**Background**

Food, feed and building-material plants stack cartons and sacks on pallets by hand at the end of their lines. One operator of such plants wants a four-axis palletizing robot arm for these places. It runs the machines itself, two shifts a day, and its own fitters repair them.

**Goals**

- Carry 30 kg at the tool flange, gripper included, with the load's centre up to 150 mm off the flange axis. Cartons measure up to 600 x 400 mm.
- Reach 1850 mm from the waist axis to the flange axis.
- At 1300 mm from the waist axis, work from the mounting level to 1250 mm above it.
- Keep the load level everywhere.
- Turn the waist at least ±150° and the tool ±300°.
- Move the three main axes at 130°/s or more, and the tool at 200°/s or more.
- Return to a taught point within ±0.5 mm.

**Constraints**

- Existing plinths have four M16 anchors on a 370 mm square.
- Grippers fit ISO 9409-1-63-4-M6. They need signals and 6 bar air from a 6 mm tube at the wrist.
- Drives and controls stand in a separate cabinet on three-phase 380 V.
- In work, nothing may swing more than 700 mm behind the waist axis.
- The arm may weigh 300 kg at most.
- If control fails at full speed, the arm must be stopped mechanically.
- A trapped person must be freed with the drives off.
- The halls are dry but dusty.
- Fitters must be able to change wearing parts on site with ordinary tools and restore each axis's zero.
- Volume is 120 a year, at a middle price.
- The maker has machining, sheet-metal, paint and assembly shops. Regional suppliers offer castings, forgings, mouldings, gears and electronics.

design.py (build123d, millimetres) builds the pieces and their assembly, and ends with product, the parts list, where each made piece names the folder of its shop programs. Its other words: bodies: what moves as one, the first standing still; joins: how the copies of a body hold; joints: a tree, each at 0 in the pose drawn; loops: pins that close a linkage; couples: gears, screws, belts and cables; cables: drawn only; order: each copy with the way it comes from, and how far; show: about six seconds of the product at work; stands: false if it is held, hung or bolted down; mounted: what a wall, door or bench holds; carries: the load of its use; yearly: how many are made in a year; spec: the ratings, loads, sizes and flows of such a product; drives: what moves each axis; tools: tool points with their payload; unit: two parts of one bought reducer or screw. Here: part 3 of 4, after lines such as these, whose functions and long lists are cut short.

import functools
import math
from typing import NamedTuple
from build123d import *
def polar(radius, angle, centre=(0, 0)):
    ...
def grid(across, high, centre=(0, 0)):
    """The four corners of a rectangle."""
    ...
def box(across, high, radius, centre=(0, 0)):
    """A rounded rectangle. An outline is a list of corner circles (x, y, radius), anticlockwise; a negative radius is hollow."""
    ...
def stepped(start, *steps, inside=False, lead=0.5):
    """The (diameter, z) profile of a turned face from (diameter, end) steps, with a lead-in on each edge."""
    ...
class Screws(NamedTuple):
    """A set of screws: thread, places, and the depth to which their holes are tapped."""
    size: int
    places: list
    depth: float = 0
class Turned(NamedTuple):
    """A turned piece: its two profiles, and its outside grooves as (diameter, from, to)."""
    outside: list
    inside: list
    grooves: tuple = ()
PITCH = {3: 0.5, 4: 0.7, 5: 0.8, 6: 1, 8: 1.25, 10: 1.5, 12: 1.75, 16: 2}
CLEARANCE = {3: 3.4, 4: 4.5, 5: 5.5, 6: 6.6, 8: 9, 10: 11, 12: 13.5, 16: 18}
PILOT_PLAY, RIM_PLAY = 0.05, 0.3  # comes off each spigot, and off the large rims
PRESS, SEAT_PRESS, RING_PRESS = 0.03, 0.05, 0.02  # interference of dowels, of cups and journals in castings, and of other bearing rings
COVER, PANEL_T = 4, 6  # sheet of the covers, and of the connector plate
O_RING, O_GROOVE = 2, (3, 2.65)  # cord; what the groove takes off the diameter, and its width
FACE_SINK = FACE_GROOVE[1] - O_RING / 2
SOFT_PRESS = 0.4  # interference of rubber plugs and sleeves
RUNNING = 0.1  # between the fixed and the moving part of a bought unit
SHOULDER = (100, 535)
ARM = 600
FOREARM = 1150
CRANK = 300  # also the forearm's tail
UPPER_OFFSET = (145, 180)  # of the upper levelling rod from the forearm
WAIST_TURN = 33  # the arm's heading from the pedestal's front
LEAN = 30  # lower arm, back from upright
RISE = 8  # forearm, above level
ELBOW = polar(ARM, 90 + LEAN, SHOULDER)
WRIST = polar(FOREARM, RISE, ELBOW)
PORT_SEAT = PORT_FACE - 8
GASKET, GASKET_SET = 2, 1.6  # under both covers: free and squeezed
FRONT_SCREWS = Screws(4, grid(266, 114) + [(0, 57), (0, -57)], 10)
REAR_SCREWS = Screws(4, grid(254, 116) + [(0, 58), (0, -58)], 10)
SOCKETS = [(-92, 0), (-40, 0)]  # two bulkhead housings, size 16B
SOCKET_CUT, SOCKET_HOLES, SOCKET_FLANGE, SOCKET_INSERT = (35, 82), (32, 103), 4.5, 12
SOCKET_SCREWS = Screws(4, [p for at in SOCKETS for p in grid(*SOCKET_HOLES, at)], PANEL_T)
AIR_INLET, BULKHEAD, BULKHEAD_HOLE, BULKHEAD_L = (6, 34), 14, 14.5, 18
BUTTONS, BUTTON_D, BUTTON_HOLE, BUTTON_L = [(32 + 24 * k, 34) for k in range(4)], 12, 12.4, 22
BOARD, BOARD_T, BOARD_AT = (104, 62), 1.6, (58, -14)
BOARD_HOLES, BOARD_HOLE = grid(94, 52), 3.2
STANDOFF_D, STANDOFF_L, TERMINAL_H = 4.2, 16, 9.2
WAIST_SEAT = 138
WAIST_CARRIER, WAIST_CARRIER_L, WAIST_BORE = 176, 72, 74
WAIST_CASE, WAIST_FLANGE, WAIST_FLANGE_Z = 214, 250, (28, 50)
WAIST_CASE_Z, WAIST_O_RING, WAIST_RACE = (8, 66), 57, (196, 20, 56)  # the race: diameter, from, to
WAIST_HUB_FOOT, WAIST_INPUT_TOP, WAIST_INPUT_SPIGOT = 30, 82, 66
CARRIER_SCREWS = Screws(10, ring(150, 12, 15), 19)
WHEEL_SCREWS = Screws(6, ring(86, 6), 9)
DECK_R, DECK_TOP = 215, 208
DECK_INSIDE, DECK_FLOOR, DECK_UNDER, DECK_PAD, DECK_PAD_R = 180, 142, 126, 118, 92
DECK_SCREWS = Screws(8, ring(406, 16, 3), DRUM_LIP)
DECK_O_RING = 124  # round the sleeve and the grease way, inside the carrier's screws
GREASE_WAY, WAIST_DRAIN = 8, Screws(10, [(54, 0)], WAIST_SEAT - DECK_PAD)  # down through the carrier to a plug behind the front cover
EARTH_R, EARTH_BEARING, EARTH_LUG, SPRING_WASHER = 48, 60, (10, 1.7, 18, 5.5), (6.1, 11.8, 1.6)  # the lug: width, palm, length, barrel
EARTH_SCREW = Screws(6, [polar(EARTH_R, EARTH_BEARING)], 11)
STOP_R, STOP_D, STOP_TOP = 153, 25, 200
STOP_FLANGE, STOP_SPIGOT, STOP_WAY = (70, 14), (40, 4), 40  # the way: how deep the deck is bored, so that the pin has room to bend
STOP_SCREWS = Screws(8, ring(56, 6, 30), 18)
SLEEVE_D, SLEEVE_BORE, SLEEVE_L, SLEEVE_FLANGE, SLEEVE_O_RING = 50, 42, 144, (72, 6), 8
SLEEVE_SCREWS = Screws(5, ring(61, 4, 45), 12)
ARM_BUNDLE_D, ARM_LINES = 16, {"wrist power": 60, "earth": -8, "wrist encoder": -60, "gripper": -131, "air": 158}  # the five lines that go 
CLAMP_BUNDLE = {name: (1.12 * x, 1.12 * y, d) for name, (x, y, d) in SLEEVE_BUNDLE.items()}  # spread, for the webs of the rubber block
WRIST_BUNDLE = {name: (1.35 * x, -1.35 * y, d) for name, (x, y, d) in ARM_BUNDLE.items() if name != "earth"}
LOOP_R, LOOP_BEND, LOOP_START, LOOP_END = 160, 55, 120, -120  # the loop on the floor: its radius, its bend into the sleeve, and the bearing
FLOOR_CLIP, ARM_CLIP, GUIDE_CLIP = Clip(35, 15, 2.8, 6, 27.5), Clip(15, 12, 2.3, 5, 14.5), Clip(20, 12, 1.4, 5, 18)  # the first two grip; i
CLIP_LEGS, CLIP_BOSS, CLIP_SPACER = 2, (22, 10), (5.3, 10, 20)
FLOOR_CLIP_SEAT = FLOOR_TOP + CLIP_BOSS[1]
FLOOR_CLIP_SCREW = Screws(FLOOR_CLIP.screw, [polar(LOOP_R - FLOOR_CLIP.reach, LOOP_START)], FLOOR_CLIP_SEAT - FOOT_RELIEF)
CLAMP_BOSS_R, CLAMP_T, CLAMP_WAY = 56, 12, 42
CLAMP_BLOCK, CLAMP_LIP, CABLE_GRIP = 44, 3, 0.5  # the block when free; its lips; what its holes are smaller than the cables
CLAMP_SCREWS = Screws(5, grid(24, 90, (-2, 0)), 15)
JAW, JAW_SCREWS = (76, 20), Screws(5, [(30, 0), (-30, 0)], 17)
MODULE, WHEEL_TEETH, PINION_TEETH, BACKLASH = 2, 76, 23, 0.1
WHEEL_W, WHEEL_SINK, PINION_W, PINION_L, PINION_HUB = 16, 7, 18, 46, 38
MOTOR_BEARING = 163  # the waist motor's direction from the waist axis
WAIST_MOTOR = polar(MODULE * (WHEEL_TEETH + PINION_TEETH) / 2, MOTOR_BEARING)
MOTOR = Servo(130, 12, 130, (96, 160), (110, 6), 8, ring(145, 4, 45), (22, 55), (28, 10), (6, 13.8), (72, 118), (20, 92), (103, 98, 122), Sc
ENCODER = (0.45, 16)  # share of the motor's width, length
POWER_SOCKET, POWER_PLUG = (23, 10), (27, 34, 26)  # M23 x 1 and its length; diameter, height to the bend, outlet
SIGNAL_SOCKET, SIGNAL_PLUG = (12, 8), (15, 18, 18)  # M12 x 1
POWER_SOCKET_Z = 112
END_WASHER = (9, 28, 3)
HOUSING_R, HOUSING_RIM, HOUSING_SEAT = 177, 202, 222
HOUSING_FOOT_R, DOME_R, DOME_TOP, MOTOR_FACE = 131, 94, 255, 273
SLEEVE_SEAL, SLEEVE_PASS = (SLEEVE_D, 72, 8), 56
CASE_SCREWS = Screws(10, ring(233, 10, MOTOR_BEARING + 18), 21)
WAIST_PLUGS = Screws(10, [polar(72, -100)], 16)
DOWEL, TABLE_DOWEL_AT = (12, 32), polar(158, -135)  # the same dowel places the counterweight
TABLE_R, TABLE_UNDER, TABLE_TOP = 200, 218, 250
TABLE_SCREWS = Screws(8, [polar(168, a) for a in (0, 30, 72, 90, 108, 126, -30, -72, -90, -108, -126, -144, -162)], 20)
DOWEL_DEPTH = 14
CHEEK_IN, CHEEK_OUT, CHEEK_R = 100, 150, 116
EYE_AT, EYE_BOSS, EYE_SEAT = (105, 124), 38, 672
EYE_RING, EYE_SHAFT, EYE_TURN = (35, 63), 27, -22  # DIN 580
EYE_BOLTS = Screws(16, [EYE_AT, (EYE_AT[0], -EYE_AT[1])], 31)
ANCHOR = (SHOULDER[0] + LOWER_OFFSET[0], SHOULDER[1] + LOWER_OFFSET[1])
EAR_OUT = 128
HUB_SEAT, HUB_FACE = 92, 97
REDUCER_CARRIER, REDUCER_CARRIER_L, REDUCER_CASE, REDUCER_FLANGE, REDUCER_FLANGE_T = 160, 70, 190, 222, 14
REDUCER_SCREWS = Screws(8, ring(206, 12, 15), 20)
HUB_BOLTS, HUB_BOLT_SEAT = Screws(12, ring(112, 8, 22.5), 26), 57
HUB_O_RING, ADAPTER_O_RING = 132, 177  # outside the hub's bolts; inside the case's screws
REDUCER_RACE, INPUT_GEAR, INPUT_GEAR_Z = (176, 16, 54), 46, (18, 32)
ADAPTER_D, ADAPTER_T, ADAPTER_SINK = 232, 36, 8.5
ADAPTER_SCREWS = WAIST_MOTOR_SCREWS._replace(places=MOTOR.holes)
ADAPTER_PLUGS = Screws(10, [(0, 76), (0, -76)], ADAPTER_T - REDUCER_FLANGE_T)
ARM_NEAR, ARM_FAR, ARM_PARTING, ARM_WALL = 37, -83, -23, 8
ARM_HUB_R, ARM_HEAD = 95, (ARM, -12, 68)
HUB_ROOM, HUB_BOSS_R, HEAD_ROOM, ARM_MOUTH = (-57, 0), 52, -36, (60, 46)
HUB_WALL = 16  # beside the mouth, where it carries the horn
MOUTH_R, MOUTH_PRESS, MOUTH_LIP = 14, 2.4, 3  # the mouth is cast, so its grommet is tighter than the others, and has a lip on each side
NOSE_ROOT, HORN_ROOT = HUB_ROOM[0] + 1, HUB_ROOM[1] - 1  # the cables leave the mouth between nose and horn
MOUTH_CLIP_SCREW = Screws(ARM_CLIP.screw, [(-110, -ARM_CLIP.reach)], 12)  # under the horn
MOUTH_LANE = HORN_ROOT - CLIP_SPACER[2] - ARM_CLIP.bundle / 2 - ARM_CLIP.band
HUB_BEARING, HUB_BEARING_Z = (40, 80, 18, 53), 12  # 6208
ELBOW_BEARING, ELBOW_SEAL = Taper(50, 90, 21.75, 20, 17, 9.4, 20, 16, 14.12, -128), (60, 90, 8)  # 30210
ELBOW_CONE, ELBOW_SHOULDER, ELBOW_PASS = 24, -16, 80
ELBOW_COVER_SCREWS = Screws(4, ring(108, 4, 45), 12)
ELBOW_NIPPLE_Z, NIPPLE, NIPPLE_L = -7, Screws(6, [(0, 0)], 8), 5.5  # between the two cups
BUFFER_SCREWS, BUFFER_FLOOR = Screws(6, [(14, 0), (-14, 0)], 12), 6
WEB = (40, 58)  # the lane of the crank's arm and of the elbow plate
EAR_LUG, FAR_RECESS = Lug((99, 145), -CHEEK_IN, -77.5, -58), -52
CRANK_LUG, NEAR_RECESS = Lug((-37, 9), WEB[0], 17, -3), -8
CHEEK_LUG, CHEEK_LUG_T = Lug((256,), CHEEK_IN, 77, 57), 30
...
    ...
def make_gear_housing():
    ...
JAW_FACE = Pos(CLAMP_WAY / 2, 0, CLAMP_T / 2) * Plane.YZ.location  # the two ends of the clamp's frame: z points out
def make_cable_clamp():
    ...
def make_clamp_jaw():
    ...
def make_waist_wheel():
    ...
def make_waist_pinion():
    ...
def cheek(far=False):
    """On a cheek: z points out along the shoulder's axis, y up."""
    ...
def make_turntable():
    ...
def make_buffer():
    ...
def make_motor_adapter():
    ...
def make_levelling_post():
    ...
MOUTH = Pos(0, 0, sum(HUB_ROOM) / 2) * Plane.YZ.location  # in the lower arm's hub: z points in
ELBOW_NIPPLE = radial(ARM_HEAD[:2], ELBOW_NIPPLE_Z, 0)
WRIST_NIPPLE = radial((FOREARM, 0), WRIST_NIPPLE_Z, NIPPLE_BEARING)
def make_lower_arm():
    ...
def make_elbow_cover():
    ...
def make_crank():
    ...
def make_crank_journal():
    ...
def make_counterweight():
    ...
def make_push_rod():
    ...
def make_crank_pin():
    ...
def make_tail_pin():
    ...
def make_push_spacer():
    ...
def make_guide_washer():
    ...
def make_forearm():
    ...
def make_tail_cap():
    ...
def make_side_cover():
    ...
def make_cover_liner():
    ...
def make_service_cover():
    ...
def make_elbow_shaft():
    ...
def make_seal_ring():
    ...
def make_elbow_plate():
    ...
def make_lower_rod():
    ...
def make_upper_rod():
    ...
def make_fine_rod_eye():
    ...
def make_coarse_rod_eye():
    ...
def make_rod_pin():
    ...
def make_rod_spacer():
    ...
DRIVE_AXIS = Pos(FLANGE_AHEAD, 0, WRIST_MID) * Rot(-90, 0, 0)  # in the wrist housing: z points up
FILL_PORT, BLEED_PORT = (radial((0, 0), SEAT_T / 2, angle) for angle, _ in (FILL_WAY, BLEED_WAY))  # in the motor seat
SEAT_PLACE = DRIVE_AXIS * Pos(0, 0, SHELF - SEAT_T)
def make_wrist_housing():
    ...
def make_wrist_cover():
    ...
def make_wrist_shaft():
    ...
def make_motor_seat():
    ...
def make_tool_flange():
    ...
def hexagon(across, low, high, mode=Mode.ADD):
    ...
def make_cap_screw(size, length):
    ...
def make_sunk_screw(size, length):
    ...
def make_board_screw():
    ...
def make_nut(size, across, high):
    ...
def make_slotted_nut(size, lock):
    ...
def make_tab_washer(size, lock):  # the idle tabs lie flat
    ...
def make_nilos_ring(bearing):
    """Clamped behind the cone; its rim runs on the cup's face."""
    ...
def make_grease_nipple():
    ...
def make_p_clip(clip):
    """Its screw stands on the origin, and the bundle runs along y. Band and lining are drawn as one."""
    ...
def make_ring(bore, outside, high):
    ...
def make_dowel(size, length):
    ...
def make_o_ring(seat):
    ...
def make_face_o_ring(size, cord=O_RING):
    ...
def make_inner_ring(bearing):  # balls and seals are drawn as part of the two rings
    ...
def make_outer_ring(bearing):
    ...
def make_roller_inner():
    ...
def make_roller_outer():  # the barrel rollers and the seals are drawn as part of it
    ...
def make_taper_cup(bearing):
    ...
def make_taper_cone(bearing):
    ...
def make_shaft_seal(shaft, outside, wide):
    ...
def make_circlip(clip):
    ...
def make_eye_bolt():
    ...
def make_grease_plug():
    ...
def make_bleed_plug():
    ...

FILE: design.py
def make_clamp_block():
    """The split rubber block of the waist clamp, drawn free."""
    with BuildPart() as block:
        add(prism(box(CLAMP_BLOCK, CLAMP_BLOCK, 3), 0, CLAMP_T))
        for low in (-CLAMP_LIP, CLAMP_T):
            add(prism(box(CLAMP_WAY, CLAMP_WAY, 3), low, low + CLAMP_LIP, inset=-CLAMP_LIP))
        for x, y, d in CLAMP_BUNDLE.values():
            holes([(x, y)], CLAMP_T + CLAMP_LIP, [(d - CABLE_GRIP, CLAMP_T + 2 * CLAMP_LIP)])
    return block.part


def make_grommet(size, long, bundle):
    """A split rubber plug that grips each cable of a bundle."""
    with BuildPart() as grommet:
        add(revolved([(0, -3), (size + 6, -3), (size + 6, 0), (size + SOFT_PRESS, 0), (size + SOFT_PRESS, long - 1), (size - 2, long), (0, long)]))
        for x, y, d in bundle.values():
            holes([(x, y)], long, [(d, long + 3)])
    return grommet.part


def make_mouth_grommet():
    """A split rubber grommet that keeps the wrist's cables off the edge of the lower arm's mouth."""
    mouth, inner = box(*ARM_MOUTH, MOUTH_R), ARM_HUB_R - HUB_WALL
    with BuildPart() as grommet:
        for low, high, proud in ((inner - MOUTH_LIP, inner, MOUTH_LIP), (inner, ARM_HUB_R, MOUTH_PRESS / 2), (ARM_HUB_R, ARM_HUB_R + MOUTH_LIP, MOUTH_LIP)):
            add(MOUTH * prism(mouth, -ARM_HUB_R - 5, 0, inset=-proud) & tube(2 * low, 2 * high, *HUB_ROOM, lead=0))
        holes([(0, MOUTH_LANE - sum(HUB_ROOM) / 2)], 0, [(ARM_BUNDLE_D, ARM_HUB_R + 5)], frame=MOUTH)
    return grommet.part


def make_bush(hole, press=SOFT_PRESS):
    bore, shank, collar = hole - 3, hole + press, hole + 7
    return revolved([(bore, -2), (collar, -2), (collar, 0), (shank, 0), (shank, 10), (bore, 10)], {0: 1.5})


def make_end_cap():
    size, high = END_CAP[0] + PRESS, END_CAP[1]
    return revolved([(size - 2, 0), (size, 0), (size, high), (0, high), (0, high - 1), (size - 2, high - 1)], {2: 1.5})


def make_earth_lug():
    wide, palm, long, barrel = EARTH_LUG
    with BuildPart() as lug:
        add(prism([(0, 0, wide / 2), (wide, 0, barrel / 2)], 0, palm))
        with Locations(Pos(0, 0, barrel / 2) * Plane.YZ.location):
            add(tube(3.8, barrel, long - 9, long, lead=0))
        holes([(0, 0)], palm, [(6.4, palm)])
    return lug.part


def make_heavy_socket():
    wide, long = SOCKET_HOLES[0] + 11, SOCKET_HOLES[1] + 12
    with BuildPart() as socket:
        add(prism(box(wide, long, 5), 0, SOCKET_FLANGE))
        add(prism(box(wide, SOCKET_CUT[1] + 11, 5), 0, 29))
        add(prism(box(*SOCKET_CUT, 3), 12, 29), mode=Mode.SUBTRACT)
        add(prism(box(*SOCKET_CUT, 3), -SOCKET_INSERT, 24, inset=1))
        with Locations((0, 0, 24)):
            with GridLocations(7, 8, 4, 8):
                Cylinder(1.5, 8, align=DOWN, mode=Mode.SUBTRACT)
        with Locations(*[Pos(0, y, 18) * SIDE for y in (-48, 48)]):
            Cylinder(3.5, 6)
        cleared(Screws(4, grid(*SOCKET_HOLES)), SOCKET_FLANGE, SOCKET_FLANGE)
    return socket.part


def make_bulkhead():
    with BuildPart() as union:
        add(tube(4, BULKHEAD, -BULKHEAD_L, 10))
        hexagon(17, 0, 4)
        add(tube(6, 11, 9, 13, lead=0.3))
        for z, under in ((13, False), (-BULKHEAD_L, True)):
            holes([(0, 0)], z, [(6.1, 13), (4, 20)], under)
    return union.part


def make_tool_socket():
    size, long = TOOL_SOCKET
    with BuildPart() as socket:
        add(tube(0, size, -long, 8))
        hexagon(19, 0, 4)
        add(tube(8.4, 12, -1, 8, lead=0), mode=Mode.SUBTRACT)
    return socket.part


def make_button():
    return revolved([(0, -BUTTON_L), (10, -BUTTON_L), (10, -12), (BUTTON_D, -12), (BUTTON_D, 0), (14, 0), (14, 3.2), (12.4, 4), (9.4, 4), (9.4, 1.8), (0, 1.8)])


def make_angled_plug(socket, plug):
    size, high, outlet = plug
    with BuildPart() as shell:
        add(revolved([(0, 0), (size, 0), (size, 0.55 * high), (0.8 * size, 0.6 * high), (0.8 * size, high + 0.4 * size), (0, high + 0.4 * size)], {4: 0.2 * size}))
        with Locations(Pos(0, 0, high) * Plane.YZ.location):
            add(tube(0, 0.7 * size, 0, outlet))
        holes([(0, 0)], 0, [(socket[0], socket[1] + 1)], under=True)
    return shell.part


def power_socket():
    """On a main motor's underside: z points out, x back along the motor."""
    return Location(Plane((0, -MOTOR.width / 2 - 2, POWER_SOCKET_Z), x_dir=(0, 0, 1), z_dir=(0, -1, 0)))


def rotor_steps(motor, play=0):
    """The rotor's diameters, from the shaft's collar back."""
    return [(motor.collar[0] + play, motor.stack[0] - play), (motor.stator[0] - 2 + play, motor.stack[1] + play),
            (motor.shaft[0] - 2 + play, motor.body + 4 + play), (8 + play, motor.body + 16 + play)]


def make_motor_case(motor):
    with BuildPart() as case:
        add(prism(box(motor.width, motor.width, motor.width / 9), 0, motor.flange))
        with BuildSketch():
            RegularPolygon(motor.width / 2 - 0.5, 8, major_radius=False, rotation=22.5)
        extrude(amount=motor.body)
        add(revolved([(0, motor.body), (motor.cap[0], motor.body), motor.cap, (0, motor.cap[1])], {2: motor.width / 16}))
        add(tube(0, motor.pilot[0] - PILOT_PLAY, -motor.pilot[1], 1))
        cleared(Screws(motor.screw, motor.holes), motor.flange, motor.flange)
        add(revolved([(0, -motor.collar[1]), *stepped(-motor.collar[1], *rotor_steps(motor, RUNNING), lead=0), (0, motor.body + 16 + RUNNING)]), mode=Mode.SUBTRACT)
        add(tube(0, motor.stator[1], *motor.stack, lead=0), mode=Mode.SUBTRACT)
        add(tube(0, ENCODER[0] * motor.width, motor.body + 5, motor.body + 5 + ENCODER[1], lead=0), mode=Mode.SUBTRACT)
        add(tube(0, *motor.brake, lead=0), mode=Mode.SUBTRACT)
        if motor is MOTOR:
            o_groove(motor.pilot[0], -motor.pilot[1] / 2)
            with Locations(power_socket()):
                add(tube(0, POWER_PLUG[0], -4, 0, lead=0))
                add(tube(0, POWER_SOCKET[0], -1, POWER_SOCKET[1]))
            add(tube(0, SIGNAL_SOCKET[0], motor.cap[1] - 1, motor.cap[1] + SIGNAL_SOCKET[1]))
        else:
            for z in SMALL_PLUGS:
                add(prism(box(SMALL_PLUG[0], SMALL_PLUG[1] + 2, 2, (0, 1 - (motor.width + SMALL_PLUG[1]) / 2)), z - 7, z + 7))
    return case.part


def o_groove(seat, z):
    add(tube(seat - O_GROOVE[0], seat + 1, z - O_GROOVE[1] / 2, z + O_GROOVE[1] / 2, lead=0), mode=Mode.SUBTRACT)


def make_motor_stator(motor):
    return tube(*motor.stator, *motor.stack, lead=0)


def make_motor_brake(motor):
    return tube(motor.shaft[0] - 2 + RUNNING, *motor.brake, lead=0)


def make_motor_encoder(motor):
    return tube(8 + RUNNING, ENCODER[0] * motor.width, motor.body + 5, motor.body + 5 + ENCODER[1], lead=0)


def make_motor_rotor(motor):
    (shaft, long), collar = motor.shaft, motor.collar[1]
    with BuildPart() as rotor:
        add(revolved([(0, -long), (shaft - 2, -long), (shaft, 1 - long), (shaft, -collar), *stepped(-collar, *rotor_steps(motor), lead=0), (0, motor.body + 16)]))
        keyway(3 - long, -collar - 4, (motor.key[0], motor.key[1] - 0.3), Mode.ADD)
        tapped(motor.end, -long, under=True)
    return rotor.part


def stepped_ring(start, outside, inside):
    """A ring from the (diameter, end) steps of its two faces."""
    return turned(Turned(stepped(start, *outside), stepped(start, *inside, inside=True, lead=0)))


def make_waist_carrier():
    with BuildPart() as carrier:
        add(stepped_ring(0, [(WAIST_CARRIER - PILOT_PLAY, WAIST_RACE[1]), (WAIST_RACE[0], WAIST_RACE[2]), (WAIST_CARRIER - PILOT_PLAY, WAIST_CARRIER_L)],
                         [(SLEEVE_PASS, WAIST_HUB_FOOT), (WAIST_BORE + 12, WAIST_RACE[2]), (WAIST_BORE, WAIST_CARRIER_L)]))
        tapped(CARRIER_SCREWS, 0, under=True)
        holes(WAIST_DRAIN.places, WAIST_CARRIER_L, [(GREASE_WAY, WAIST_CARRIER_L)])
    return carrier.part


def make_waist_case():
    low, high = WAIST_CASE_Z
    with BuildPart() as case:
        add(stepped_ring(low, [(WAIST_CASE - PILOT_PLAY, WAIST_FLANGE_Z[0]), (WAIST_FLANGE, WAIST_FLANGE_Z[1]), (WAIST_CASE - PILOT_PLAY, high)],
                         [(WAIST_CARRIER + PILOT_PLAY, WAIST_RACE[1] - RUNNING), (WAIST_RACE[0] + RUNNING, WAIST_RACE[2] + RUNNING), (WAIST_CARRIER + PILOT_PLAY, high)]))
        cleared(CASE_SCREWS, WAIST_FLANGE_Z[1], WAIST_FLANGE_Z[1] - WAIST_FLANGE_Z[0])
        o_groove(WAIST_CASE, WAIST_O_RING)
    return case.part


def make_waist_input():
    with BuildPart() as hub:
        add(stepped_ring(WAIST_HUB_FOOT + RUNNING, [(WAIST_BORE + 12 - RUNNING, WAIST_RACE[2] - RUNNING), (WAIST_BORE - RUNNING, WAIST_CARRIER_L + 1),
                                                    (100, WAIST_INPUT_TOP), (WAIST_INPUT_SPIGOT - PILOT_PLAY, WAIST_INPUT_TOP + 6)], [(SLEEVE_PASS, WAIST_INPUT_TOP + 6)]))
        holes(WHEEL_SCREWS.places, WAIST_INPUT_TOP, [(WHEEL_SCREWS.size, WHEEL_SCREWS.depth)])
    return hub.part


def make_shoulder_carrier():
    with BuildPart() as carrier:
        add(stepped_ring(0, [(REDUCER_CARRIER - PILOT_PLAY, REDUCER_RACE[1]), (REDUCER_RACE[0], REDUCER_RACE[2]), (REDUCER_CARRIER - PILOT_PLAY, REDUCER_CARRIER_L)],
                         [(20, REDUCER_RACE[1]), (INPUT_GEAR + RUNNING, REDUCER_CARRIER_L)]))
        cleared(HUB_BOLTS, REDUCER_CARRIER_L, REDUCER_CARRIER_L, sunk=REDUCER_CARRIER_L - HUB_BOLT_SEAT)
    return carrier.part


def make_shoulder_case():
    flange = CHEEK_OUT - HUB_SEAT
    top = flange + REDUCER_FLANGE_T
    with BuildPart() as case:
        add(stepped_ring(CHEEK_IN - HUB_SEAT, [(REDUCER_CASE - PILOT_PLAY, flange), (REDUCER_FLANGE - PILOT_PLAY, top)],
                         [(REDUCER_CARRIER + PILOT_PLAY, REDUCER_RACE[1] - RUNNING), (REDUCER_RACE[0] + RUNNING, REDUCER_RACE[2] + RUNNING), (REDUCER_CARRIER + PILOT_PLAY, top)]))
        cleared(REDUCER_SCREWS, top, REDUCER_FLANGE_T)
    return case.part


def make_shoulder_input():
    motor = CHEEK_OUT + ADAPTER_T - HUB_SEAT
    top, floor = motor - MOTOR.collar[1], motor - MOTOR.shaft[1] - 1
    with BuildPart() as gear:
        add(stepped_ring(INPUT_GEAR_Z[0], [(INPUT_GEAR, INPUT_GEAR_Z[1]), (PINION_HUB, top)], [(CLEARANCE[MOTOR.end.size], floor), (MOTOR.shaft[0], top)]))
        keyway(floor, top)
    return gear.part


def make_wrist_case():
    low, high = DRIVE_CASE
    with BuildPart() as case:
        add(stepped_ring(low, [(DRIVE_BODY, DRIVE_FLANGE), (DRIVE_D - PILOT_PLAY, high)],
                         [(DRIVE_OUTPUT + PILOT_PLAY, DRIVE_RACE[1] - RUNNING), (DRIVE_RACE[0] + RUNNING, DRIVE_RACE[2] + RUNNING), (DRIVE_OUTPUT + PILOT_PLAY, high - 3), (DRIVE_PILOT, high)]))
        cleared(DRIVE_SCREWS, high, high - DRIVE_FLANGE)
    return case.part


def make_wrist_output():
    top = DRIVE_CASE[1] - 3
    with BuildPart() as spline:
        add(stepped_ring(0, [(DRIVE_OUTPUT - PILOT_PLAY, DRIVE_RACE[1]), (DRIVE_RACE[0], DRIVE_RACE[2]), (DRIVE_OUTPUT - PILOT_PLAY, top)],
                         [(END_CAP[0], DRIVE_FLOOR), (WAVE_GENERATOR[0] + RUNNING, top)]))
        tapped(FLANGE_SCREWS, 0, under=True)
        holes([FLANGE_DOWEL_AT], 0, [(FLANGE_DOWEL[0] - PRESS, FLANGE_DOWEL[1] / 2 + 1)], under=True)
    return spline.part


def make_wave_generator():
    top = SHELF - DRIVE_FACE - SMALL_MOTOR.collar[1]
    with BuildPart() as plug:
        add(stepped_ring(WAVE_GENERATOR[1], [WAVE_GENERATOR[::2], (26, top)], [(SMALL_MOTOR.shaft[0], top)]))
        keyway(WAVE_GENERATOR[1], top, SMALL_MOTOR.key)
    return plug.part


# Where the links stand

WORLD = Location()
BASE = Rot(0, 0, -WAIST_TURN)
FRONT_SEAT, REAR_SEAT = (BASE * port(rear) * Pos(0, 0, PORT_SEAT) for rear in (False, True))
FRONT_PANEL, REAR_PANEL = (face * Pos(0, 0, GASKET_SET) for face in (FRONT_SEAT, REAR_SEAT))
BOARD_PLACE = REAR_PANEL * Pos(*BOARD_AT, PANEL_T - STANDOFF_L) * OVER
STOP_PLACE = BASE * Pos(STOP_R, 0, DECK_PAD)
CARRIER_PLACE = Pos(0, 0, WAIST_SEAT)
WHEEL_PLACE = CARRIER_PLACE * Rot(0, 0, MOTOR_BEARING + 180 / WHEEL_TEETH)
CHEEKS = [cheek(), cheek(True)]
LOWER_ARM = SIDE * Pos(*SHOULDER) * Rot(0, 0, 90 + LEAN)
CRANK_ARM = SIDE * Pos(*SHOULDER) * Rot(0, 0, 180 + RISE)
CARRIERS = [CRANK_ARM * Pos(0, 0, HUB_SEAT), LOWER_ARM * Pos(0, 0, -HUB_SEAT) * OVER]
MOTORS = [Pos(*WAIST_MOTOR, MOTOR_FACE) * Rot(0, 0, 90)] + [side * Pos(0, 0, CHEEK_OUT + ADAPTER_T) for side in CHEEKS]
ROTORS = [Pos(*WAIST_MOTOR, MOTOR_FACE) * Rot(0, 0, MOTOR_BEARING + 180)] + MOTORS[1:]
PINION_PLACE = ROTORS[0] * Pos(0, 0, -MOTOR.collar[1] - PINION_L)
POWER_PLUGS = [motor * power_socket() * Rot(0, 0, turn) for motor, turn in zip(MOTORS, (180, 0, 0))]
SIGNAL_PLUGS = [motor * Pos(0, 0, MOTOR.cap[1]) * Rot(0, 0, turn) for motor, turn in zip(MOTORS, (-90, 0, 180))]
POST_PLACE = SIDE * Pos(*ANCHOR, -EAR_OUT)
PLATE = SIDE * Pos(*ELBOW)
FORE = PLATE * Rot(0, 0, RISE)
BARREL = FORE * Pos(FOREARM, 0)
HAND = SIDE * Pos(*WRIST)
DRIVE = HAND * DRIVE_AXIS * Pos(0, 0, DRIVE_FACE)
FILL_PLACE, BLEED_PLACE = (HAND * SEAT_PLACE * frame * Pos(0, 0, SEAT_D / 2) for frame in (FILL_PORT, BLEED_PORT))
SMALL_MOTOR_PLACE = HAND * DRIVE_AXIS * Pos(0, 0, SHELF) * Rot(0, 0, -90)
WRIST_PANEL = HAND * OVER
UNIONS = [(REAR_PANEL * Pos(*AIR_INLET), PANEL_T), (HAND * face_at(0, AIR_OUTLET, True), COVER)]
TOOL_SOCKET_PLACE = HAND * face_at(0, TOOL_SOCKET_AT, True)
PUSH = SIDE * Pos(*polar(CRANK, 180 + RISE, SHOULDER)) * Rot(0, 0, 90 + LEAN)
PUSH_PINS = [CRANK_ARM * Pos(CRANK, 0), FORE * Pos(-CRANK, 0)]
PUSH_CAPS = [pin * Pos(0, 0, z) for pin, z in zip(PUSH_PINS, (FORK_JAW[1], TAIL_NEAR))]
PUSH_EYES = [PUSH * Pos(x, 0, PUSH_SEAT) for x in (0, ARM)]
LOWER_ROD = SIDE * Pos(*ANCHOR) * Rot(0, 0, 90 + LEAN)
UPPER_ROD = PLATE * Pos(*UPPER_OFFSET) * Rot(0, 0, RISE)
ROD_PINS = [LOWER_ROD * Pos(0, 0, POST_END), LOWER_ROD * Pos(ARM, 0, WEB[0]) * OVER,
            UPPER_ROD * Pos(0, 0, UPPER_BOSS), UPPER_ROD * Pos(FOREARM, 0, UPPER_BOSS) * Rot(0, 0, 180)]
ROD_LANE = ROD_GAP - EYE_SHOULDER + EYE_W / 2
ROD_AXES = [pin * Pos(0, 0, ROD_LANE) * Plane.YZ.location for pin in ROD_PINS]
ELBOW_RACES = [LOWER_ARM * Pos(ARM, 0, ELBOW_CONE - ELBOW_BEARING.width), LOWER_ARM * Pos(ARM, 0, ELBOW_SHOULDER) * OVER]
WRIST_RACES = [BARREL * Pos(0, 0, WRIST_CONE + WRIST_BEARING.width) * OVER, BARREL * Pos(0, 0, WRIST_SHOULDER)]
ELBOW_STACK, WRIST_STACK = FORE * Pos(0, 0, ELBOW_NUT) * OVER, HAND * Pos(0, 0, WRIST_NUT)  # Nilos ring, tab washer and nut behind the second cone
FLOOR_CLIP_PLACE = BASE * Pos(*FLOOR_CLIP_SCREW.places[0], FLOOR_CLIP_SEAT) * Rot(0, 0, LOOP_START)
FOREARM_CLIP_PLACE = FORE * Pos(*FOREARM_CLIP_SCREW.places[0], FOREARM_CLIP_SEAT) * Rot(0, 0, -90)
EARTH_PLACES = [BASE * Rot(0, 0, EARTH_BEARING) * face_at(DECK_PAD, (EARTH_R, 0), True), FORE * Pos(*FOREARM_EARTH.places[0], FOREARM_CLIP_SEAT)]
MOUTH_CLIP_PLACE = LOWER_ARM * face_at(HORN_ROOT - CLIP_SPACER[2], MOUTH_CLIP_SCREW.places[0], True) * Rot(0, 0, -90)
GUIDE_PLACE = FORE * Pos(*GUIDE_SCREW.places[0], GUIDE_SEAT) * Rot(0, 0, -90)
CLAMP_PLACE = Pos(0, 0, MOTOR_FACE)
BUFFERS = [link * frame for link, lug in ((cheek(), EAR_LUG), (cheek(), CHEEK_LUG), (CRANK_ARM, CRANK_LUG)) for frame in buffer_seats(lug)]


def placed(piece, frames, z=0, places=((0, 0),), under=False):
    """Copies of a piece: in each frame, one at each place on the face at z."""
    return [frame * face_at(z, at, under) * piece for frame in (frames if isinstance(frames, list) else [frames]) for at in places]


def paired(piece, frames, z, bearing):
    return [frame * Pos(0, 0, z + k * bearing[2]) * piece for frame in frames for k in (0, 1)]


# Screws: standard, the set of holes, length. All from M5 up but the earth screws are set with medium threadlocker.
SCREWS = {
    "Deck screw": ("ISO4762", DECK_SCREWS, 30), "Carrier screw": ("ISO4762", CARRIER_SCREWS, 35), "Sleeve screw": ("ISO4762", SLEEVE_SCREWS, 16),
    "Case screw": ("ISO4762", CASE_SCREWS, 40), "Wheel screw": ("ISO4762", WHEEL_SCREWS, 16), "Table screw": ("ISO4762", TABLE_SCREWS, 45),
    "Motor screw": ("ISO4762", ADAPTER_SCREWS, 25), "Pinion screw": ("ISO4762", MOTOR.end, 20), "Hub bolt": ("ISO4762", HUB_BOLTS, 80),
    "Reducer screw": ("ISO4762", REDUCER_SCREWS, 45), "Post screw": ("ISO4762", POST_SCREWS, 30), "Weight screw": ("ISO4762", WEIGHT_SCREWS, 25),
    "Elbow screw": ("ISO4762", ELBOW_SCREWS, 35), "Wrist screw": ("ISO4762", WRIST_SCREWS, 14), "Drive screw": ("ISO4762", DRIVE_SCREWS, 30),
    "Wrist motor screw": ("ISO4762", SMALL_MOTOR_SCREWS, 16), "Flange screw": ("ISO4762", FLANGE_SCREWS, 14), "Socket screw": ("ISO4762", SOCKET_SCREWS, 10),
    "Earth screw": ("ISO4762", Screws(EARTH_SCREW.size, [(0, 0)]), 12), "Front screw": ("ISO10642", FRONT_SCREWS, 12), "Rear screw": ("ISO10642", REAR_SCREWS, 16), "Elbow cover screw": ("ISO10642", ELBOW_COVER_SCREWS, 12),
    "Side screw": ("ISO10642", SIDE_SCREWS, 12), "Service screw": ("ISO10642", SERVICE_SCREWS, 12), "Wrist cover screw": ("ISO10642", WRIST_COVER_SCREWS, 12),
    "Rod pin screw": ("ISO10642", Screws(8, [(0, 0)]), 50), "Crank pin screw": ("ISO10642", PUSH_THREAD, 35), "Tail pin screw": ("ISO10642", PUSH_THREAD, 60),
    "Draw bolt": ("ISO4762", MOTOR.end, 35), "Wave generator screw": ("ISO4762", SMALL_MOTOR.end, 14),
    "Stop screw": ("ISO4762", STOP_SCREWS, 30), "Buffer screw": ("ISO4762", BUFFER_SCREWS, 16), "Clamp screw": ("ISO4762", CLAMP_SCREWS, 25), "Jaw screw": ("ISO4762", JAW_SCREWS, 35),
    **{f"{name} clip screw": ("ISO4762", Screws(clip.screw, [(0, 0)]), long)
       for name, clip, long in (("Floor", FLOOR_CLIP, 12), ("Mouth", ARM_CLIP, 30), ("Forearm", ARM_CLIP, 12), ("Guide", GUIDE_CLIP, 12))},
}


def screwed(name, frames, z, under=False):
    standard, screws, length = SCREWS[name]
    return placed((make_cap_screw if standard == "ISO4762" else make_sunk_screw)(screws.size, length), frames, z, screws.places, under)


if __name__ == "__main__":
    assembly = Compound(children=[
        BASE * make_pedestal(),  # Pedestal-1
        FLOOR_CLIP_PLACE * make_p_clip(FLOOR_CLIP),  # Floor clip-1
        *screwed("Floor clip screw", FLOOR_CLIP_PLACE, CLIP_LEGS),  # Floor clip screw
        FRONT_SEAT * make_front_gasket(),  # Front gasket-1
        FRONT_PANEL * make_front_cover(),  # Front cover-1
        *screwed("Front screw", FRONT_PANEL, COVER),  # Front screw

        REAR_SEAT * make_rear_gasket(),  # Rear gasket-1
        REAR_PANEL * make_connector_plate(),  # Connector plate-1
        *screwed("Rear screw", REAR_PANEL, PANEL_T),  # Rear screw
        *placed(make_heavy_socket(), REAR_PANEL, PANEL_T, SOCKETS[:1]),  # Power socket
        *placed(make_heavy_socket(), REAR_PANEL, PANEL_T, SOCKETS[1:]),  # Signal socket
        *screwed("Socket screw", REAR_PANEL, PANEL_T + SOCKET_FLANGE),  # Socket screw
        *placed(make_bulkhead(), [place * Pos(0, 0, thick) for place, thick in UNIONS]),  # Air union
        *placed(make_nut(BULKHEAD, 17, 4), [place for place, _ in UNIONS], under=True),  # Air union nut
        *placed(make_button(), REAR_PANEL, PANEL_T, BUTTONS),  # Brake release button
        *placed(make_nut(BUTTON_D, 14, 3), REAR_PANEL, 0, BUTTONS, True),  # Button nut
        *placed(make_ring(3, STANDOFF_D, STANDOFF_L), REAR_PANEL, PANEL_T, shifted(BOARD_HOLES, BOARD_AT), True),  # Standoff
        BOARD_PLACE * make_brake_board(),  # Brake board-1
        *placed(make_board_screw(), BOARD_PLACE, BOARD_T, BOARD_HOLES),  # Board screw
        BASE * make_deck_ring(),  # Deck ring-1
        *screwed("Deck screw", BASE, DECK_TOP),  # Deck screw
        Pos(0, 0, WAIST_SEAT - FACE_SINK) * make_face_o_ring(DECK_O_RING),  # Deck O-ring-1
        STOP_PLACE * make_stop_pin(),  # Stop pin-1
        *screwed("Stop screw", STOP_PLACE, -STOP_FLANGE[1], True),  # Stop screw
        *placed(make_grease_plug(), BASE, DECK_PAD, WAIST_DRAIN.places, True),  # Drain plug
        *placed(make_earth_lug(), EARTH_PLACES),  # Earth lug
        *placed(make_ring(*SPRING_WASHER), EARTH_PLACES, EARTH_LUG[1]),  # Earth washer
        *screwed("Earth screw", EARTH_PLACES, EARTH_LUG[1] + SPRING_WASHER[2]),  # Earth screw
        BASE * Pos(0, 0, DECK_PAD) * make_cable_sleeve(),  # Cable sleeve-1
        Pos(0, 0, DECK_PAD + SLEEVE_O_RING + O_GROOVE[1] / 2) * make_o_ring(SLEEVE_D),  # Sleeve O-ring-1
        *screwed("Sleeve screw", BASE, DECK_PAD - SLEEVE_FLANGE[1], True),  # Sleeve screw
        Pos(0, 0, DECK_PAD - SLEEVE_FLANGE[1]) * make_bush(SLEEVE_BORE),  # Sleeve bush-1

        BASE * CARRIER_PLACE * make_waist_carrier(),  # Waist reducer carrier-1
        *screwed("Carrier screw", BASE, DECK_PAD, True),  # Carrier screw
        CARRIER_PLACE * make_waist_case(),  # Waist reducer case-1
        CARRIER_PLACE * Pos(0, 0, WAIST_O_RING) * make_o_ring(WAIST_CASE),  # Waist O-ring-1
        *screwed("Case screw", CARRIER_PLACE, WAIST_FLANGE_Z[0], True),  # Case screw
        WHEEL_PLACE * make_waist_input(),  # Waist reducer input-1
        WHEEL_PLACE * Pos(0, 0, WAIST_INPUT_TOP) * make_waist_wheel(),  # Waist wheel-1
        *screwed("Wheel screw", WHEEL_PLACE, WAIST_INPUT_TOP + WHEEL_W - WHEEL_SINK),  # Wheel screw
        WORLD * make_gear_housing(),  # Gear housing-1
        Pos(*TABLE_DOWEL_AT, HOUSING_SEAT + DOWEL_DEPTH - DOWEL[1]) * make_dowel(*DOWEL),  # Table dowel-1
        CLAMP_PLACE * make_cable_clamp(),  # Cable clamp-1
        *screwed("Clamp screw", CLAMP_PLACE, CLAMP_T),  # Clamp screw
        CLAMP_PLACE * make_clamp_block(),  # Sleeve grommet-1
        CLAMP_PLACE * JAW_FACE * make_clamp_jaw(),  # Clamp jaw-1
        *screwed("Jaw screw", CLAMP_PLACE * JAW_FACE, JAW[1]),  # Jaw screw
        Pos(0, 0, DOME_TOP - 1) * OVER * make_shaft_seal(*SLEEVE_SEAL),  # Sleeve seal-1
        *placed(make_grease_plug(), WORLD, DOME_TOP, WAIST_PLUGS.places),  # Waist plug
        PINION_PLACE * make_waist_pinion(),  # Waist pinion-1
        PINION_PLACE * OVER * make_ring(*END_WASHER),  # Pinion washer-1
        *screwed("Pinion screw", PINION_PLACE, -END_WASHER[2], True),  # Pinion screw

        WORLD * make_turntable(),  # Turntable-1
        *screwed("Table screw", WORLD, TABLE_TOP),  # Table screw
        *[Pos(*at, EYE_SEAT) * Rot(0, 0, EYE_TURN) * make_eye_bolt() for at in EYE_BOLTS.places],  # Eye bolt
        *placed(make_buffer(), BUFFERS),  # Buffer
        *screwed("Buffer screw", BUFFERS, BUFFER_FLOOR),  # Buffer screw
        POST_PLACE * make_levelling_post(),  # Levelling post-1
        *screwed("Post screw", POST_PLACE, -POST_FLANGE[1], True),  # Post screw
        *placed(make_shoulder_carrier(), CARRIERS),  # Shoulder reducer carrier
        *screwed("Hub bolt", CARRIERS, HUB_BOLT_SEAT),  # Hub bolt
        *placed(make_shoulder_case(), CHEEKS, HUB_SEAT),  # Shoulder reducer case
        *placed(make_shoulder_input(), CHEEKS, HUB_SEAT),  # Shoulder reducer input
        *screwed("Draw bolt", CHEEKS, HUB_SEAT + INPUT_GEAR_Z[0], True),  # Draw bolt
        *placed(make_face_o_ring(HUB_O_RING), CARRIERS, -FACE_SINK),  # Hub O-ring
        *placed(make_face_o_ring(ADAPTER_O_RING), CHEEKS, CHEEK_OUT + REDUCER_FLANGE_T + FACE_SINK),  # Adapter O-ring
        *placed(make_motor_adapter(), CHEEKS, CHEEK_OUT),  # Motor adapter
        *screwed("Reducer screw", CHEEKS, CHEEK_OUT + ADAPTER_T - ADAPTER_SINK),  # Reducer screw
        *placed(make_grease_plug(), MOTORS[1:], 0, ADAPTER_PLUGS.places),  # Adapter plug
        *placed(make_motor_case(MOTOR), MOTORS),  # Motor case
        *placed(make_motor_stator(MOTOR), MOTORS),  # Motor stator
        *placed(make_motor_rotor(MOTOR), ROTORS),  # Motor rotor
        *placed(make_motor_brake(MOTOR), MOTORS),  # Motor brake
        *placed(make_motor_encoder(MOTOR), MOTORS),  # Motor encoder
        *placed(make_o_ring(MOTOR.pilot[0]), MOTORS, -MOTOR.pilot[1] / 2),  # Motor O-ring
        *screwed("Motor screw", MOTORS, MOTOR.flange),  # Motor screw
        *placed(make_angled_plug(POWER_SOCKET, POWER_PLUG), POWER_PLUGS),  # Motor power plug
        *placed(make_angled_plug(SIGNAL_SOCKET, SIGNAL_PLUG), SIGNAL_PLUGS),  # Encoder plug

        LOWER_ARM * make_lower_arm(),  # Lower arm-1
        LOWER_ARM * make_mouth_grommet(),  # Mouth grommet-1
        MOUTH_CLIP_PLACE * OVER * make_ring(*CLIP_SPACER),  # Clip spacer-1
        MOUTH_CLIP_PLACE * make_p_clip(ARM_CLIP),  # Mouth clip-1
        *screwed("Mouth clip screw", MOUTH_CLIP_PLACE, CLIP_LEGS),  # Mouth clip screw
        *placed(make_grease_nipple(), [LOWER_ARM * ELBOW_NIPPLE * Pos(0, 0, ARM_HEAD[2]), FORE * WRIST_NIPPLE * Pos(0, 0, NIPPLE_R), FILL_PLACE]),  # Grease nipple
        *placed(make_outer_ring(HUB_BEARING), LOWER_ARM, HUB_BEARING_Z),  # Hub bearing outer
        *placed(make_inner_ring(HUB_BEARING), CRANK_ARM, HUB_BEARING_Z),  # Hub bearing inner
        LOWER_ARM * Pos(ARM, 0, ARM_FAR) * OVER * make_elbow_cover(),  # Elbow cover-1
        *screwed("Elbow cover screw", LOWER_ARM * Pos(ARM, 0), ARM_FAR - COVER, True),  # Elbow cover screw
        CRANK_ARM * make_crank(),  # Crank-1
        CRANK_ARM * make_crank_journal(),  # Crank journal-1
        CRANK_ARM * make_counterweight(),  # Counterweight-1
        *placed(make_dowel(*DOWEL), CRANK_ARM, WEB[0] + WEIGHT_PIN_OUT - DOWEL[1], WEIGHT_DOWELS),  # Weight dowel
        *screwed("Weight screw", CRANK_ARM, WEB[1] - WEIGHT_SINK),  # Weight screw
        PUSH * make_push_rod(),  # Push rod-1
        *placed(make_roller_outer(), PUSH_EYES),  # Push bearing outer
        *placed(make_roller_inner(), PUSH_EYES),  # Push bearing inner
        *placed(make_circlip(PUSH_CLIP), PUSH_EYES, PUSH_BEARING[2]),  # Push circlip
        *placed(make_push_spacer(), PUSH_PINS),  # Push spacer
        PUSH_PINS[1] * Pos(0, 0, PUSH_FACE - GUIDE_WASHER[2]) * make_guide_washer(),  # Guide washer-1
        PUSH_PINS[0] * make_crank_pin(),  # Crank pin-1
        PUSH_PINS[1] * make_tail_pin(),  # Tail pin-1
        *placed(make_tail_cap(), PUSH_CAPS),  # Tail cap
        *screwed("Crank pin screw", PUSH_CAPS[0], CAP_T),  # Crank pin screw
        *screwed("Tail pin screw", PUSH_CAPS[1], CAP_T),  # Tail pin screw

        FORE * make_forearm(),  # Forearm-1
        FORE * Pos(0, 0, COVER_SEAT) * make_side_cover(),  # Side cover-1
        FORE * Pos(0, 0, COVER_SEAT - LINER_T) * make_cover_liner(),  # Cover liner-1
        *screwed("Side screw", FORE, FORE_NEAR),  # Side screw
        FORE * Pos(0, 0, COVER_SEAT) * make_service_cover(),  # Service cover-1
        *screwed("Service screw", FORE, FORE_NEAR),  # Service screw
        FOREARM_CLIP_PLACE * make_p_clip(ARM_CLIP),  # Forearm clip-1
        *screwed("Forearm clip screw", FOREARM_CLIP_PLACE, CLIP_LEGS),  # Forearm clip screw
        GUIDE_PLACE * make_p_clip(GUIDE_CLIP),  # Guide clip-1
        *screwed("Guide clip screw", GUIDE_PLACE, CLIP_LEGS),  # Guide clip screw
        FORE * make_elbow_shaft(),  # Elbow shaft-1
        FORE * Pos(*ELBOW_DOWEL_AT, FORE_FAR - 10) * make_dowel(ELBOW_DOWEL, 24),  # Elbow dowel-1
        *screwed("Elbow screw", FORE, ELBOW_FLANGE[1], True),  # Elbow screw
        FORE * make_seal_ring(),  # Seal ring-1
        LOWER_ARM * Pos(ARM, 0, ARM_NEAR) * OVER * make_shaft_seal(*ELBOW_SEAL),  # Elbow seal-1
        *placed(make_taper_cup(ELBOW_BEARING), ELBOW_RACES),  # Elbow bearing cup
        *placed(make_taper_cone(ELBOW_BEARING), ELBOW_RACES),  # Elbow bearing cone
        ELBOW_STACK * make_nilos_ring(ELBOW_BEARING),  # Elbow Nilos ring-1
        ELBOW_STACK * Pos(0, 0, SHIELD_T) * make_tab_washer(ELBOW_BEARING.bore, ELBOW_LOCK),  # Elbow tab washer-1
        ELBOW_STACK * Pos(0, 0, SHIELD_T + TAB_T) * make_slotted_nut(ELBOW_BEARING.bore, ELBOW_LOCK),  # Elbow lock nut-1
        FORE * Pos(0, 0, ELBOW_END) * make_bush(ELBOW_BORE),  # Shaft bush-1

        PLATE * make_elbow_plate(),  # Elbow plate-1
        *paired(make_outer_ring(PLATE_BEARING), [PLATE], PLATE_SHOULDER, PLATE_BEARING),  # Plate bearing outer
        *paired(make_inner_ring(PLATE_BEARING), [PLATE], PLATE_SHOULDER, PLATE_BEARING),  # Plate bearing inner
        PLATE * Pos(0, 0, PLATE_BEARING_END) * make_circlip(PLATE_CLIP),  # Plate circlip-1
        ROD_PINS[0] * Pos(0, 0, ROD_LANE) * make_lower_rod(),  # Lower rod-1
        ROD_PINS[2] * Pos(0, 0, ROD_LANE) * make_upper_rod(),  # Upper rod-1
        *placed(make_fine_rod_eye(), ROD_PINS[::2], ROD_GAP - EYE_SHOULDER),  # Fine rod eye
        *placed(make_coarse_rod_eye(), ROD_PINS[1::2], ROD_GAP - EYE_SHOULDER),  # Coarse rod eye
        *placed(make_nut(ROD_D, 24, 8), ROD_AXES[::2], SOCKET_END),  # Fine lock nut
        *placed(make_nut(ROD_D, 24, 8), ROD_AXES[1::2], SOCKET_END),  # Coarse lock nut
        *paired(make_outer_ring(ROD_BEARING), ROD_PINS, ROD_GAP, ROD_BEARING),  # Rod bearing outer
        *paired(make_inner_ring(ROD_BEARING), ROD_PINS, ROD_GAP, ROD_BEARING),  # Rod bearing inner
        *placed(make_circlip(ROD_CLIP), ROD_PINS, ROD_PIN_L),  # Rod circlip
        *placed(make_rod_spacer(), ROD_PINS),  # Rod spacer
        *placed(make_rod_pin(), ROD_PINS),  # Rod pin
        *screwed("Rod pin screw", ROD_PINS, ROD_PIN_L + PIN_HEAD),  # Rod pin screw

        HAND * make_wrist_housing(),  # Wrist housing-1
        WRIST_PANEL * make_wrist_cover(),  # Wrist cover-1
        *screwed("Wrist cover screw", HAND, -COVER, True),  # Wrist cover screw
        TOOL_SOCKET_PLACE * Pos(0, 0, COVER) * make_tool_socket(),  # Tool socket-1
        *placed(make_nut(TOOL_SOCKET[0], 19, 3), TOOL_SOCKET_PLACE, under=True),  # Tool socket nut
        HAND * make_wrist_shaft(),  # Wrist shaft-1
        HAND * Pos(*WRIST_DOWEL_AT, WRIST_NEAR - 11) * make_dowel(WRIST_DOWEL, 20),  # Wrist dowel-1
        *screwed("Wrist screw", HAND, WRIST_FLANGE[1] - WRIST_SINK),  # Wrist screw
        BARREL * Pos(0, 0, BARREL_RECESS[1]) * make_shaft_seal(*WRIST_SEAL),  # Wrist seal-1
        *placed(make_taper_cup(WRIST_BEARING), WRIST_RACES),  # Wrist bearing cup
        *placed(make_taper_cone(WRIST_BEARING), WRIST_RACES),  # Wrist bearing cone
        WRIST_STACK * make_nilos_ring(WRIST_BEARING),  # Wrist Nilos ring-1
        WRIST_STACK * Pos(0, 0, SHIELD_T) * make_tab_washer(WRIST_BEARING.bore, WRIST_LOCK),  # Wrist tab washer-1
        WRIST_STACK * Pos(0, 0, SHIELD_T + TAB_T) * make_slotted_nut(WRIST_BEARING.bore, WRIST_LOCK),  # Wrist lock nut-1
        HAND * Pos(0, 0, WRIST_NEAR - WRIST_PAD) * make_grommet(WRIST_WAY, WRIST_PAD - WRIST_SPIGOT[1], WRIST_BUNDLE),  # Wrist grommet-1
        HAND * Pos(0, 0, WRIST_END) * OVER * make_bush(WRIST_BORE, SEAT_PRESS),  # Wrist bush-1
        HAND * SEAT_PLACE * make_motor_seat(),  # Motor seat-1
        HAND * SEAT_PLACE * Pos(0, 0, THIN_SINK) * make_face_o_ring(SEAT_O_RING, THIN_CORD),  # Seat O-ring-1
        HAND * SEAT_PLACE * Pos(0, 0, SEAT_T - THIN_SINK) * make_face_o_ring(PILOT_O_RING, THIN_CORD),  # Pilot O-ring-1
        BLEED_PLACE * make_bleed_plug(),  # Bleed plug-1
        SMALL_MOTOR_PLACE * make_motor_case(SMALL_MOTOR),  # Wrist motor case-1
        SMALL_MOTOR_PLACE * make_motor_stator(SMALL_MOTOR),  # Wrist motor stator-1
        SMALL_MOTOR_PLACE * make_motor_brake(SMALL_MOTOR),  # Wrist motor brake-1
        SMALL_MOTOR_PLACE * make_motor_encoder(SMALL_MOTOR),  # Wrist motor encoder-1
        SMALL_MOTOR_PLACE * make_motor_rotor(SMALL_MOTOR),  # Wrist motor rotor-1
        *screwed("Wrist motor screw", SMALL_MOTOR_PLACE, SMALL_MOTOR.flange),  # Wrist motor screw
        DRIVE * make_wrist_case(),  # Wrist reducer case-1
        DRIVE * make_wrist_output(),  # Wrist reducer output-1
        DRIVE * Rot(0, 0, -90) * make_wave_generator(),  # Wave generator-1
        DRIVE * face_at(WAVE_GENERATOR[1], under=True) * make_ring(*WAVE_WASHER),  # Wave generator washer-1
        *screwed("Wave generator screw", DRIVE, WAVE_GENERATOR[1] - WAVE_WASHER[2], True),  # Wave generator screw
        *screwed("Drive screw", DRIVE, DRIVE_FLANGE, True),  # Drive screw
        DRIVE * make_end_cap(),  # End cap-1
        DRIVE * Pos(0, 0, -FLANGE_T) * make_tool_flange(),  # Tool flange-1
        DRIVE * Pos(*FLANGE_DOWEL_AT, -FLANGE_DOWEL[1] / 2) * make_dowel(*FLANGE_DOWEL),  # Flange dowel-1
        *screwed("Flange screw", DRIVE, FLANGE_SINK - FLANGE_T, True),  # Flange screw
    ])


# The product

UPWARD, DOWNWARD, NEAR, FAR = [0, 0, 1], [0, 0, -1], [0, -1, 0], [0, 1, 0]
WHITE = "white paint"
ALUMINIUM, CAST_ALUMINIUM, SHEET, ALLOY, STEEL = "aluminium 6061-T6", "aluminium A356", "aluminium 5052-H32", "alloy steel 42CrMo4", "steel C45"
MADE = {
    "Pedestal": ("cast iron", WHITE), "Front cover": (SHEET, WHITE), "Connector plate": (SHEET, WHITE), "Brake board": ("FR4", "green plastic"),
    "Deck ring": (CAST_ALUMINIUM, WHITE), "Cable sleeve": (STEEL, "blackened steel"), "Gear housing": (CAST_ALUMINIUM, "aluminium"),
    "Waist wheel": (ALLOY, "steel"), "Waist pinion": (ALLOY, "steel"), "Turntable": (CAST_ALUMINIUM, WHITE), "Motor adapter": (ALUMINIUM, WHITE),
    "Levelling post": (STEEL, WHITE), "Lower arm": (CAST_ALUMINIUM, WHITE), "Elbow cover": (SHEET, WHITE), "Crank": ("ductile iron", WHITE), "Crank journal": (ALLOY, "steel"),
    "Counterweight": ("mild steel S235", WHITE), "Push rod": (ALUMINIUM, WHITE), "Crank pin": (ALLOY, "blackened steel"), "Tail pin": (ALLOY, "blackened steel"), "Push spacer": (STEEL, "blackened steel"),
    "Forearm": (CAST_ALUMINIUM, WHITE), "Tail cap": (STEEL, WHITE), "Side cover": (SHEET, WHITE), "Service cover": (SHEET, WHITE), "Elbow shaft": (ALLOY, "steel"), "Seal ring": (ALLOY, "steel"),
    "Elbow plate": (CAST_ALUMINIUM, WHITE), "Lower rod": (STEEL, WHITE), "Upper rod": (STEEL, WHITE), "Fine rod eye": (STEEL, WHITE), "Coarse rod eye": (STEEL, WHITE), "Rod pin": (ALLOY, "blackened steel"),
    "Rod spacer": (STEEL, "blackened steel"), "Wrist housing": (CAST_ALUMINIUM, WHITE), "Wrist cover": (SHEET, WHITE), "Wrist shaft": (ALLOY, "steel"),
    "Motor seat": (ALUMINIUM, "aluminium"), "Tool flange": (STEEL, "zinc steel"), "Stop pin": (STEEL, "blackened steel"), "Buffer": ("TPU", "black plastic"),
    "Cable clamp": (SHEET, "aluminium"), "Front gasket": ("rubber EPDM", "black rubber"), "Rear gasket": ("rubber EPDM", "black rubber"),
    "Clamp jaw": (ALUMINIUM, "aluminium"), "Guide washer": ("acetal (POM)", "white plastic"), "Cover liner": ("PET", "white plastic"),
}
PAINTED_SCREWS = ("Deck", "Table", "Reducer", "Post", "Weight", "Tail pin", "Crank pin", "Front", "Rear", "Elbow cover", "Side", "Service", "Wrist cover")


def bought(name, grams, finish="steel", material="steel", threads=(), **more):
    return {"bought": name, "grams": grams, "finish": finish, "material": material, **({"threads": list(threads)} if threads else {}), **more}


def thread(size, start, end, male=False, pitch=None, at=(0, 0), frame=Location()):
    ends = [spot(frame, *at, z) for z in (start, end)]
    return {"male": male, "d": size, "pitch": pitch or PITCH[size], "from": ends[0], "to": ends[1]}


def threads(screws, z, under=False):
    return [thread(screws.size, z, z + (screws.depth if under else -screws.depth), at=at) for at in screws.places]


def spot(frame, x=0, y=0, z=0):
    return [round(v, 3) for v in (frame * Pos(x, y, z)).position]


def way(frame, x=0, y=0, z=1):
    return [round(v, 4) for v in ((frame * Pos(x, y, z)).position - frame.position).normalized()]


def copies(*names, only=None):
    """The names of the copies of these pieces; only: their numbers."""
    return [f"{name}-{k}" for name in names for k in only or range(1, len(SCREWS[name][1].places) + 1 if name in SCREWS else 2)]


def share(name, k):
    """The screws of the k-th set of that name."""
    count = len(SCREWS[name][1].places)
    return copies(name, only=range(count * (k - 1) + 1, count * k + 1))


def rod_end(name, k):
    """The eye or lock nut at the k-th rod pin."""
    return f"{'Fine' if k % 2 else 'Coarse'} {name}-{(k + 1) // 2}"


def pair(name, k):
    return copies(name, only=(2 * k - 1, 2 * k))


SERVO = "AC servo motor, frame 130, 380 V 2.4 kW, 7.7 N m, 23 N m peak, 3000 r/min, with shaft seal, thermal protector, 24 V brake and absolute encoder"
SMALL_SERVO = "AC servo motor, frame 60, 400 W, 1.27 N m, 3.8 N m peak, 3000 r/min, with shaft seal, thermal protector, 24 V brake, absolute encoder and plugs"
WAIST_REDUCER = "hollow cycloidal reducer 100C, 36.75 to 1, 980 N m, with main bearings and seal"
SHOULDER_REDUCER = "cycloidal reducer 80E, 121 to 1, 784 N m, with main bearings, seal and input gear"
WRIST_REDUCER = "strain wave reducer unit 25, 80 to 1, 63 N m, with crossed roller bearing and seal"
UNION, BUTTON = "push-in bulkhead union for 6 mm air tube, M14x1", "sealed momentary switch with guard collar, for a 12 mm hole, 125 V 2 A"
TOOL_PLUG, PUSH_ROLLERS = "panel socket M12, 8 poles, keyed, 30 V 2 A, M16x1.5", "sealed spherical roller bearing BS2-2206-2RS, 30 x 62 x 25"
ROD_ENDS = lambda centres: [thread(ROD_D, end, end + way * ROD_THREAD, True, pitch, frame=Plane.YZ.location)
                            for end, way, pitch in zip((ROD_SHORT, centres - ROD_SHORT), (1, -1), ROD_PITCHES)]

BOUGHT = {
    "Motor case": bought(SERVO, 2500, "black paint", "aluminium", [thread(POWER_SOCKET[0], 0, POWER_SOCKET[1], True, 1, frame=power_socket()),
                                                                   thread(SIGNAL_SOCKET[0], MOTOR.cap[1], MOTOR.cap[1] + SIGNAL_SOCKET[1], True, 1)]),
    "Motor stator": bought(SERVO, 3000, "copper"), "Motor brake": bought(SERVO, 1100, "zinc steel"), "Motor encoder": bought(SERVO, 100, "black plastic", "PC"),
    "Motor rotor": bought(SERVO, 2200, threads=threads(MOTOR.end, -MOTOR.shaft[1], True)),
    "Motor power plug": bought("angled motor plug M23, 6 poles, keyed, 630 V 28 A", 110, "black", "zinc", [thread(POWER_SOCKET[0], 0, POWER_SOCKET[1] + 1, pitch=1)]),
    "Encoder plug": bought("angled plug M12, 8 poles, keyed, screened", 25, "black", "zinc", [thread(SIGNAL_SOCKET[0], 0, SIGNAL_SOCKET[1] + 1, pitch=1)]),
    "Wrist motor case": bought(SMALL_SERVO, 400, "black paint", "aluminium"), "Wrist motor stator": bought(SMALL_SERVO, 560, "copper"),
    "Wrist motor rotor": bought(SMALL_SERVO, 310, threads=threads(SMALL_MOTOR.end, -SMALL_MOTOR.shaft[1], True)),
    "Wrist motor brake": bought(SMALL_SERVO, 300, "zinc steel"), "Wrist motor encoder": bought(SMALL_SERVO, 30, "black plastic", "PC"),
    "Waist reducer carrier": bought(WAIST_REDUCER, 12600, threads=threads(CARRIER_SCREWS, 0, True)), "Waist reducer case": bought(WAIST_REDUCER, 5700),
    "Waist reducer input": bought(WAIST_REDUCER, 1200, threads=threads(WHEEL_SCREWS, WAIST_INPUT_TOP)),
    "Shoulder reducer carrier": bought(SHOULDER_REDUCER, 8800, "blackened steel"), "Shoulder reducer case": bought(SHOULDER_REDUCER, 3800, "blackened steel"),
    "Shoulder reducer input": bought(SHOULDER_REDUCER, 480),
    "Wrist reducer case": bought(WRIST_REDUCER, 800, "blackened steel"), "Wave generator": bought(WRIST_REDUCER, 220),
    "Wrist reducer output": bought(WRIST_REDUCER, 480, threads=threads(FLANGE_SCREWS, 0, True)),
    **{f"Rod bearing {part}": {"bought": "BEARING 6004", "finish": finish} for part, finish in (("outer", "black"), ("inner", "steel"))},
    "Push bearing outer": bought(PUSH_ROLLERS, 250, "black"), "Push bearing inner": bought(PUSH_ROLLERS, 90),
    "Plate bearing outer": bought("ball bearing 6010-2RS, 50 x 80 x 16", 170), "Plate bearing inner": bought("ball bearing 6010-2RS, 50 x 80 x 16", 90),
    "Hub bearing outer": bought("ball bearing 6208-2RS, 40 x 80 x 18", 250), "Hub bearing inner": bought("ball bearing 6208-2RS, 40 x 80 x 18", 120),
    **{f"{name} bearing {part}": bought(f"taper roller bearing {code}", grams, "ground steel", "bearing steel 100Cr6")
       for name, code, masses in (("Elbow", "30210, 50 x 90 x 21.75", (178, 362)), ("Wrist", "32008, 40 x 68 x 19", (89, 181))) for part, grams in zip(("cup", "cone"), masses)},
    "Elbow lock nut": bought("slotted bearing nut DIN 981 KM10, M50x1.5", 140, threads=[thread(ELBOW_BEARING.bore, 0, ELBOW_LOCK[1], pitch=NUT_PITCH)]),
    "Wrist lock nut": bought("slotted bearing nut DIN 981 KM8, M40x1.5", 85, threads=[thread(WRIST_BEARING.bore, 0, WRIST_LOCK[1], pitch=NUT_PITCH)]),
    "Elbow tab washer": bought("tab washer DIN 5406 MB10", 14), "Wrist tab washer": bought("tab washer DIN 5406 MB8", 11),
    "Elbow Nilos ring": bought("Nilos sealing ring 30210 AV", 13, "zinc steel"), "Wrist Nilos ring": bought("Nilos sealing ring 32008 XAV", 7, "zinc steel"),
    "Grease nipple": bought("grease nipple M6, DIN 71412 A, straight", 3.1, "zinc steel", threads=[thread(NIPPLE.size, 0, -NIPPLE_L, True)]),
    **{name: bought("rotary shaft seal {} x {} x {}, type A, nbr".format(*size), grams, "black rubber", "rubber NBR")
       for name, size, grams in (("Sleeve seal", SLEEVE_SEAL, 37), ("Elbow seal", ELBOW_SEAL, 55), ("Wrist seal", WRIST_SEAL, 30))},

    **{f"{name} O-ring": {"bought": f"ORING {bore}x{O_RING}", "material": "rubber NBR"}
       for name, bore in (("Sleeve", SLEEVE_D - O_GROOVE[0]), ("Waist", WAIST_CASE - O_GROOVE[0]), ("Motor", MOTOR.pilot[0] - O_GROOVE[0]),
                          ("Deck", DECK_O_RING - O_RING), ("Hub", HUB_O_RING - O_RING), ("Adapter", ADAPTER_O_RING - O_RING))},
    **{f"{name} O-ring": {"bought": f"ORING {size - THIN_CORD:g}x{THIN_CORD}", "material": "rubber NBR"} for name, size in (("Seat", SEAT_O_RING), ("Pilot", PILOT_O_RING))},
    "Bleed plug": bought("taper screw plug M6x1, steel, hexagon socket 3, with thread sealant", 1, "zinc steel", threads=[thread(NIPPLE.size, 0, -BLEED_PLUG_L, True)]),
    "End cap": bought(f"cup plug DIN 443, {END_CAP[0]} mm, with sealing lacquer", 3, "zinc steel"),
    "Sleeve grommet": bought(f"split cable clamp insert for eleven cables, {CLAMP_WAY} x {CLAMP_WAY} mm frame", 35, "black rubber", "rubber NBR"),
    "Wrist grommet": bought(f"split grommet for four cables, {WRIST_WAY} mm hole", 7, "black rubber", "rubber NBR"),
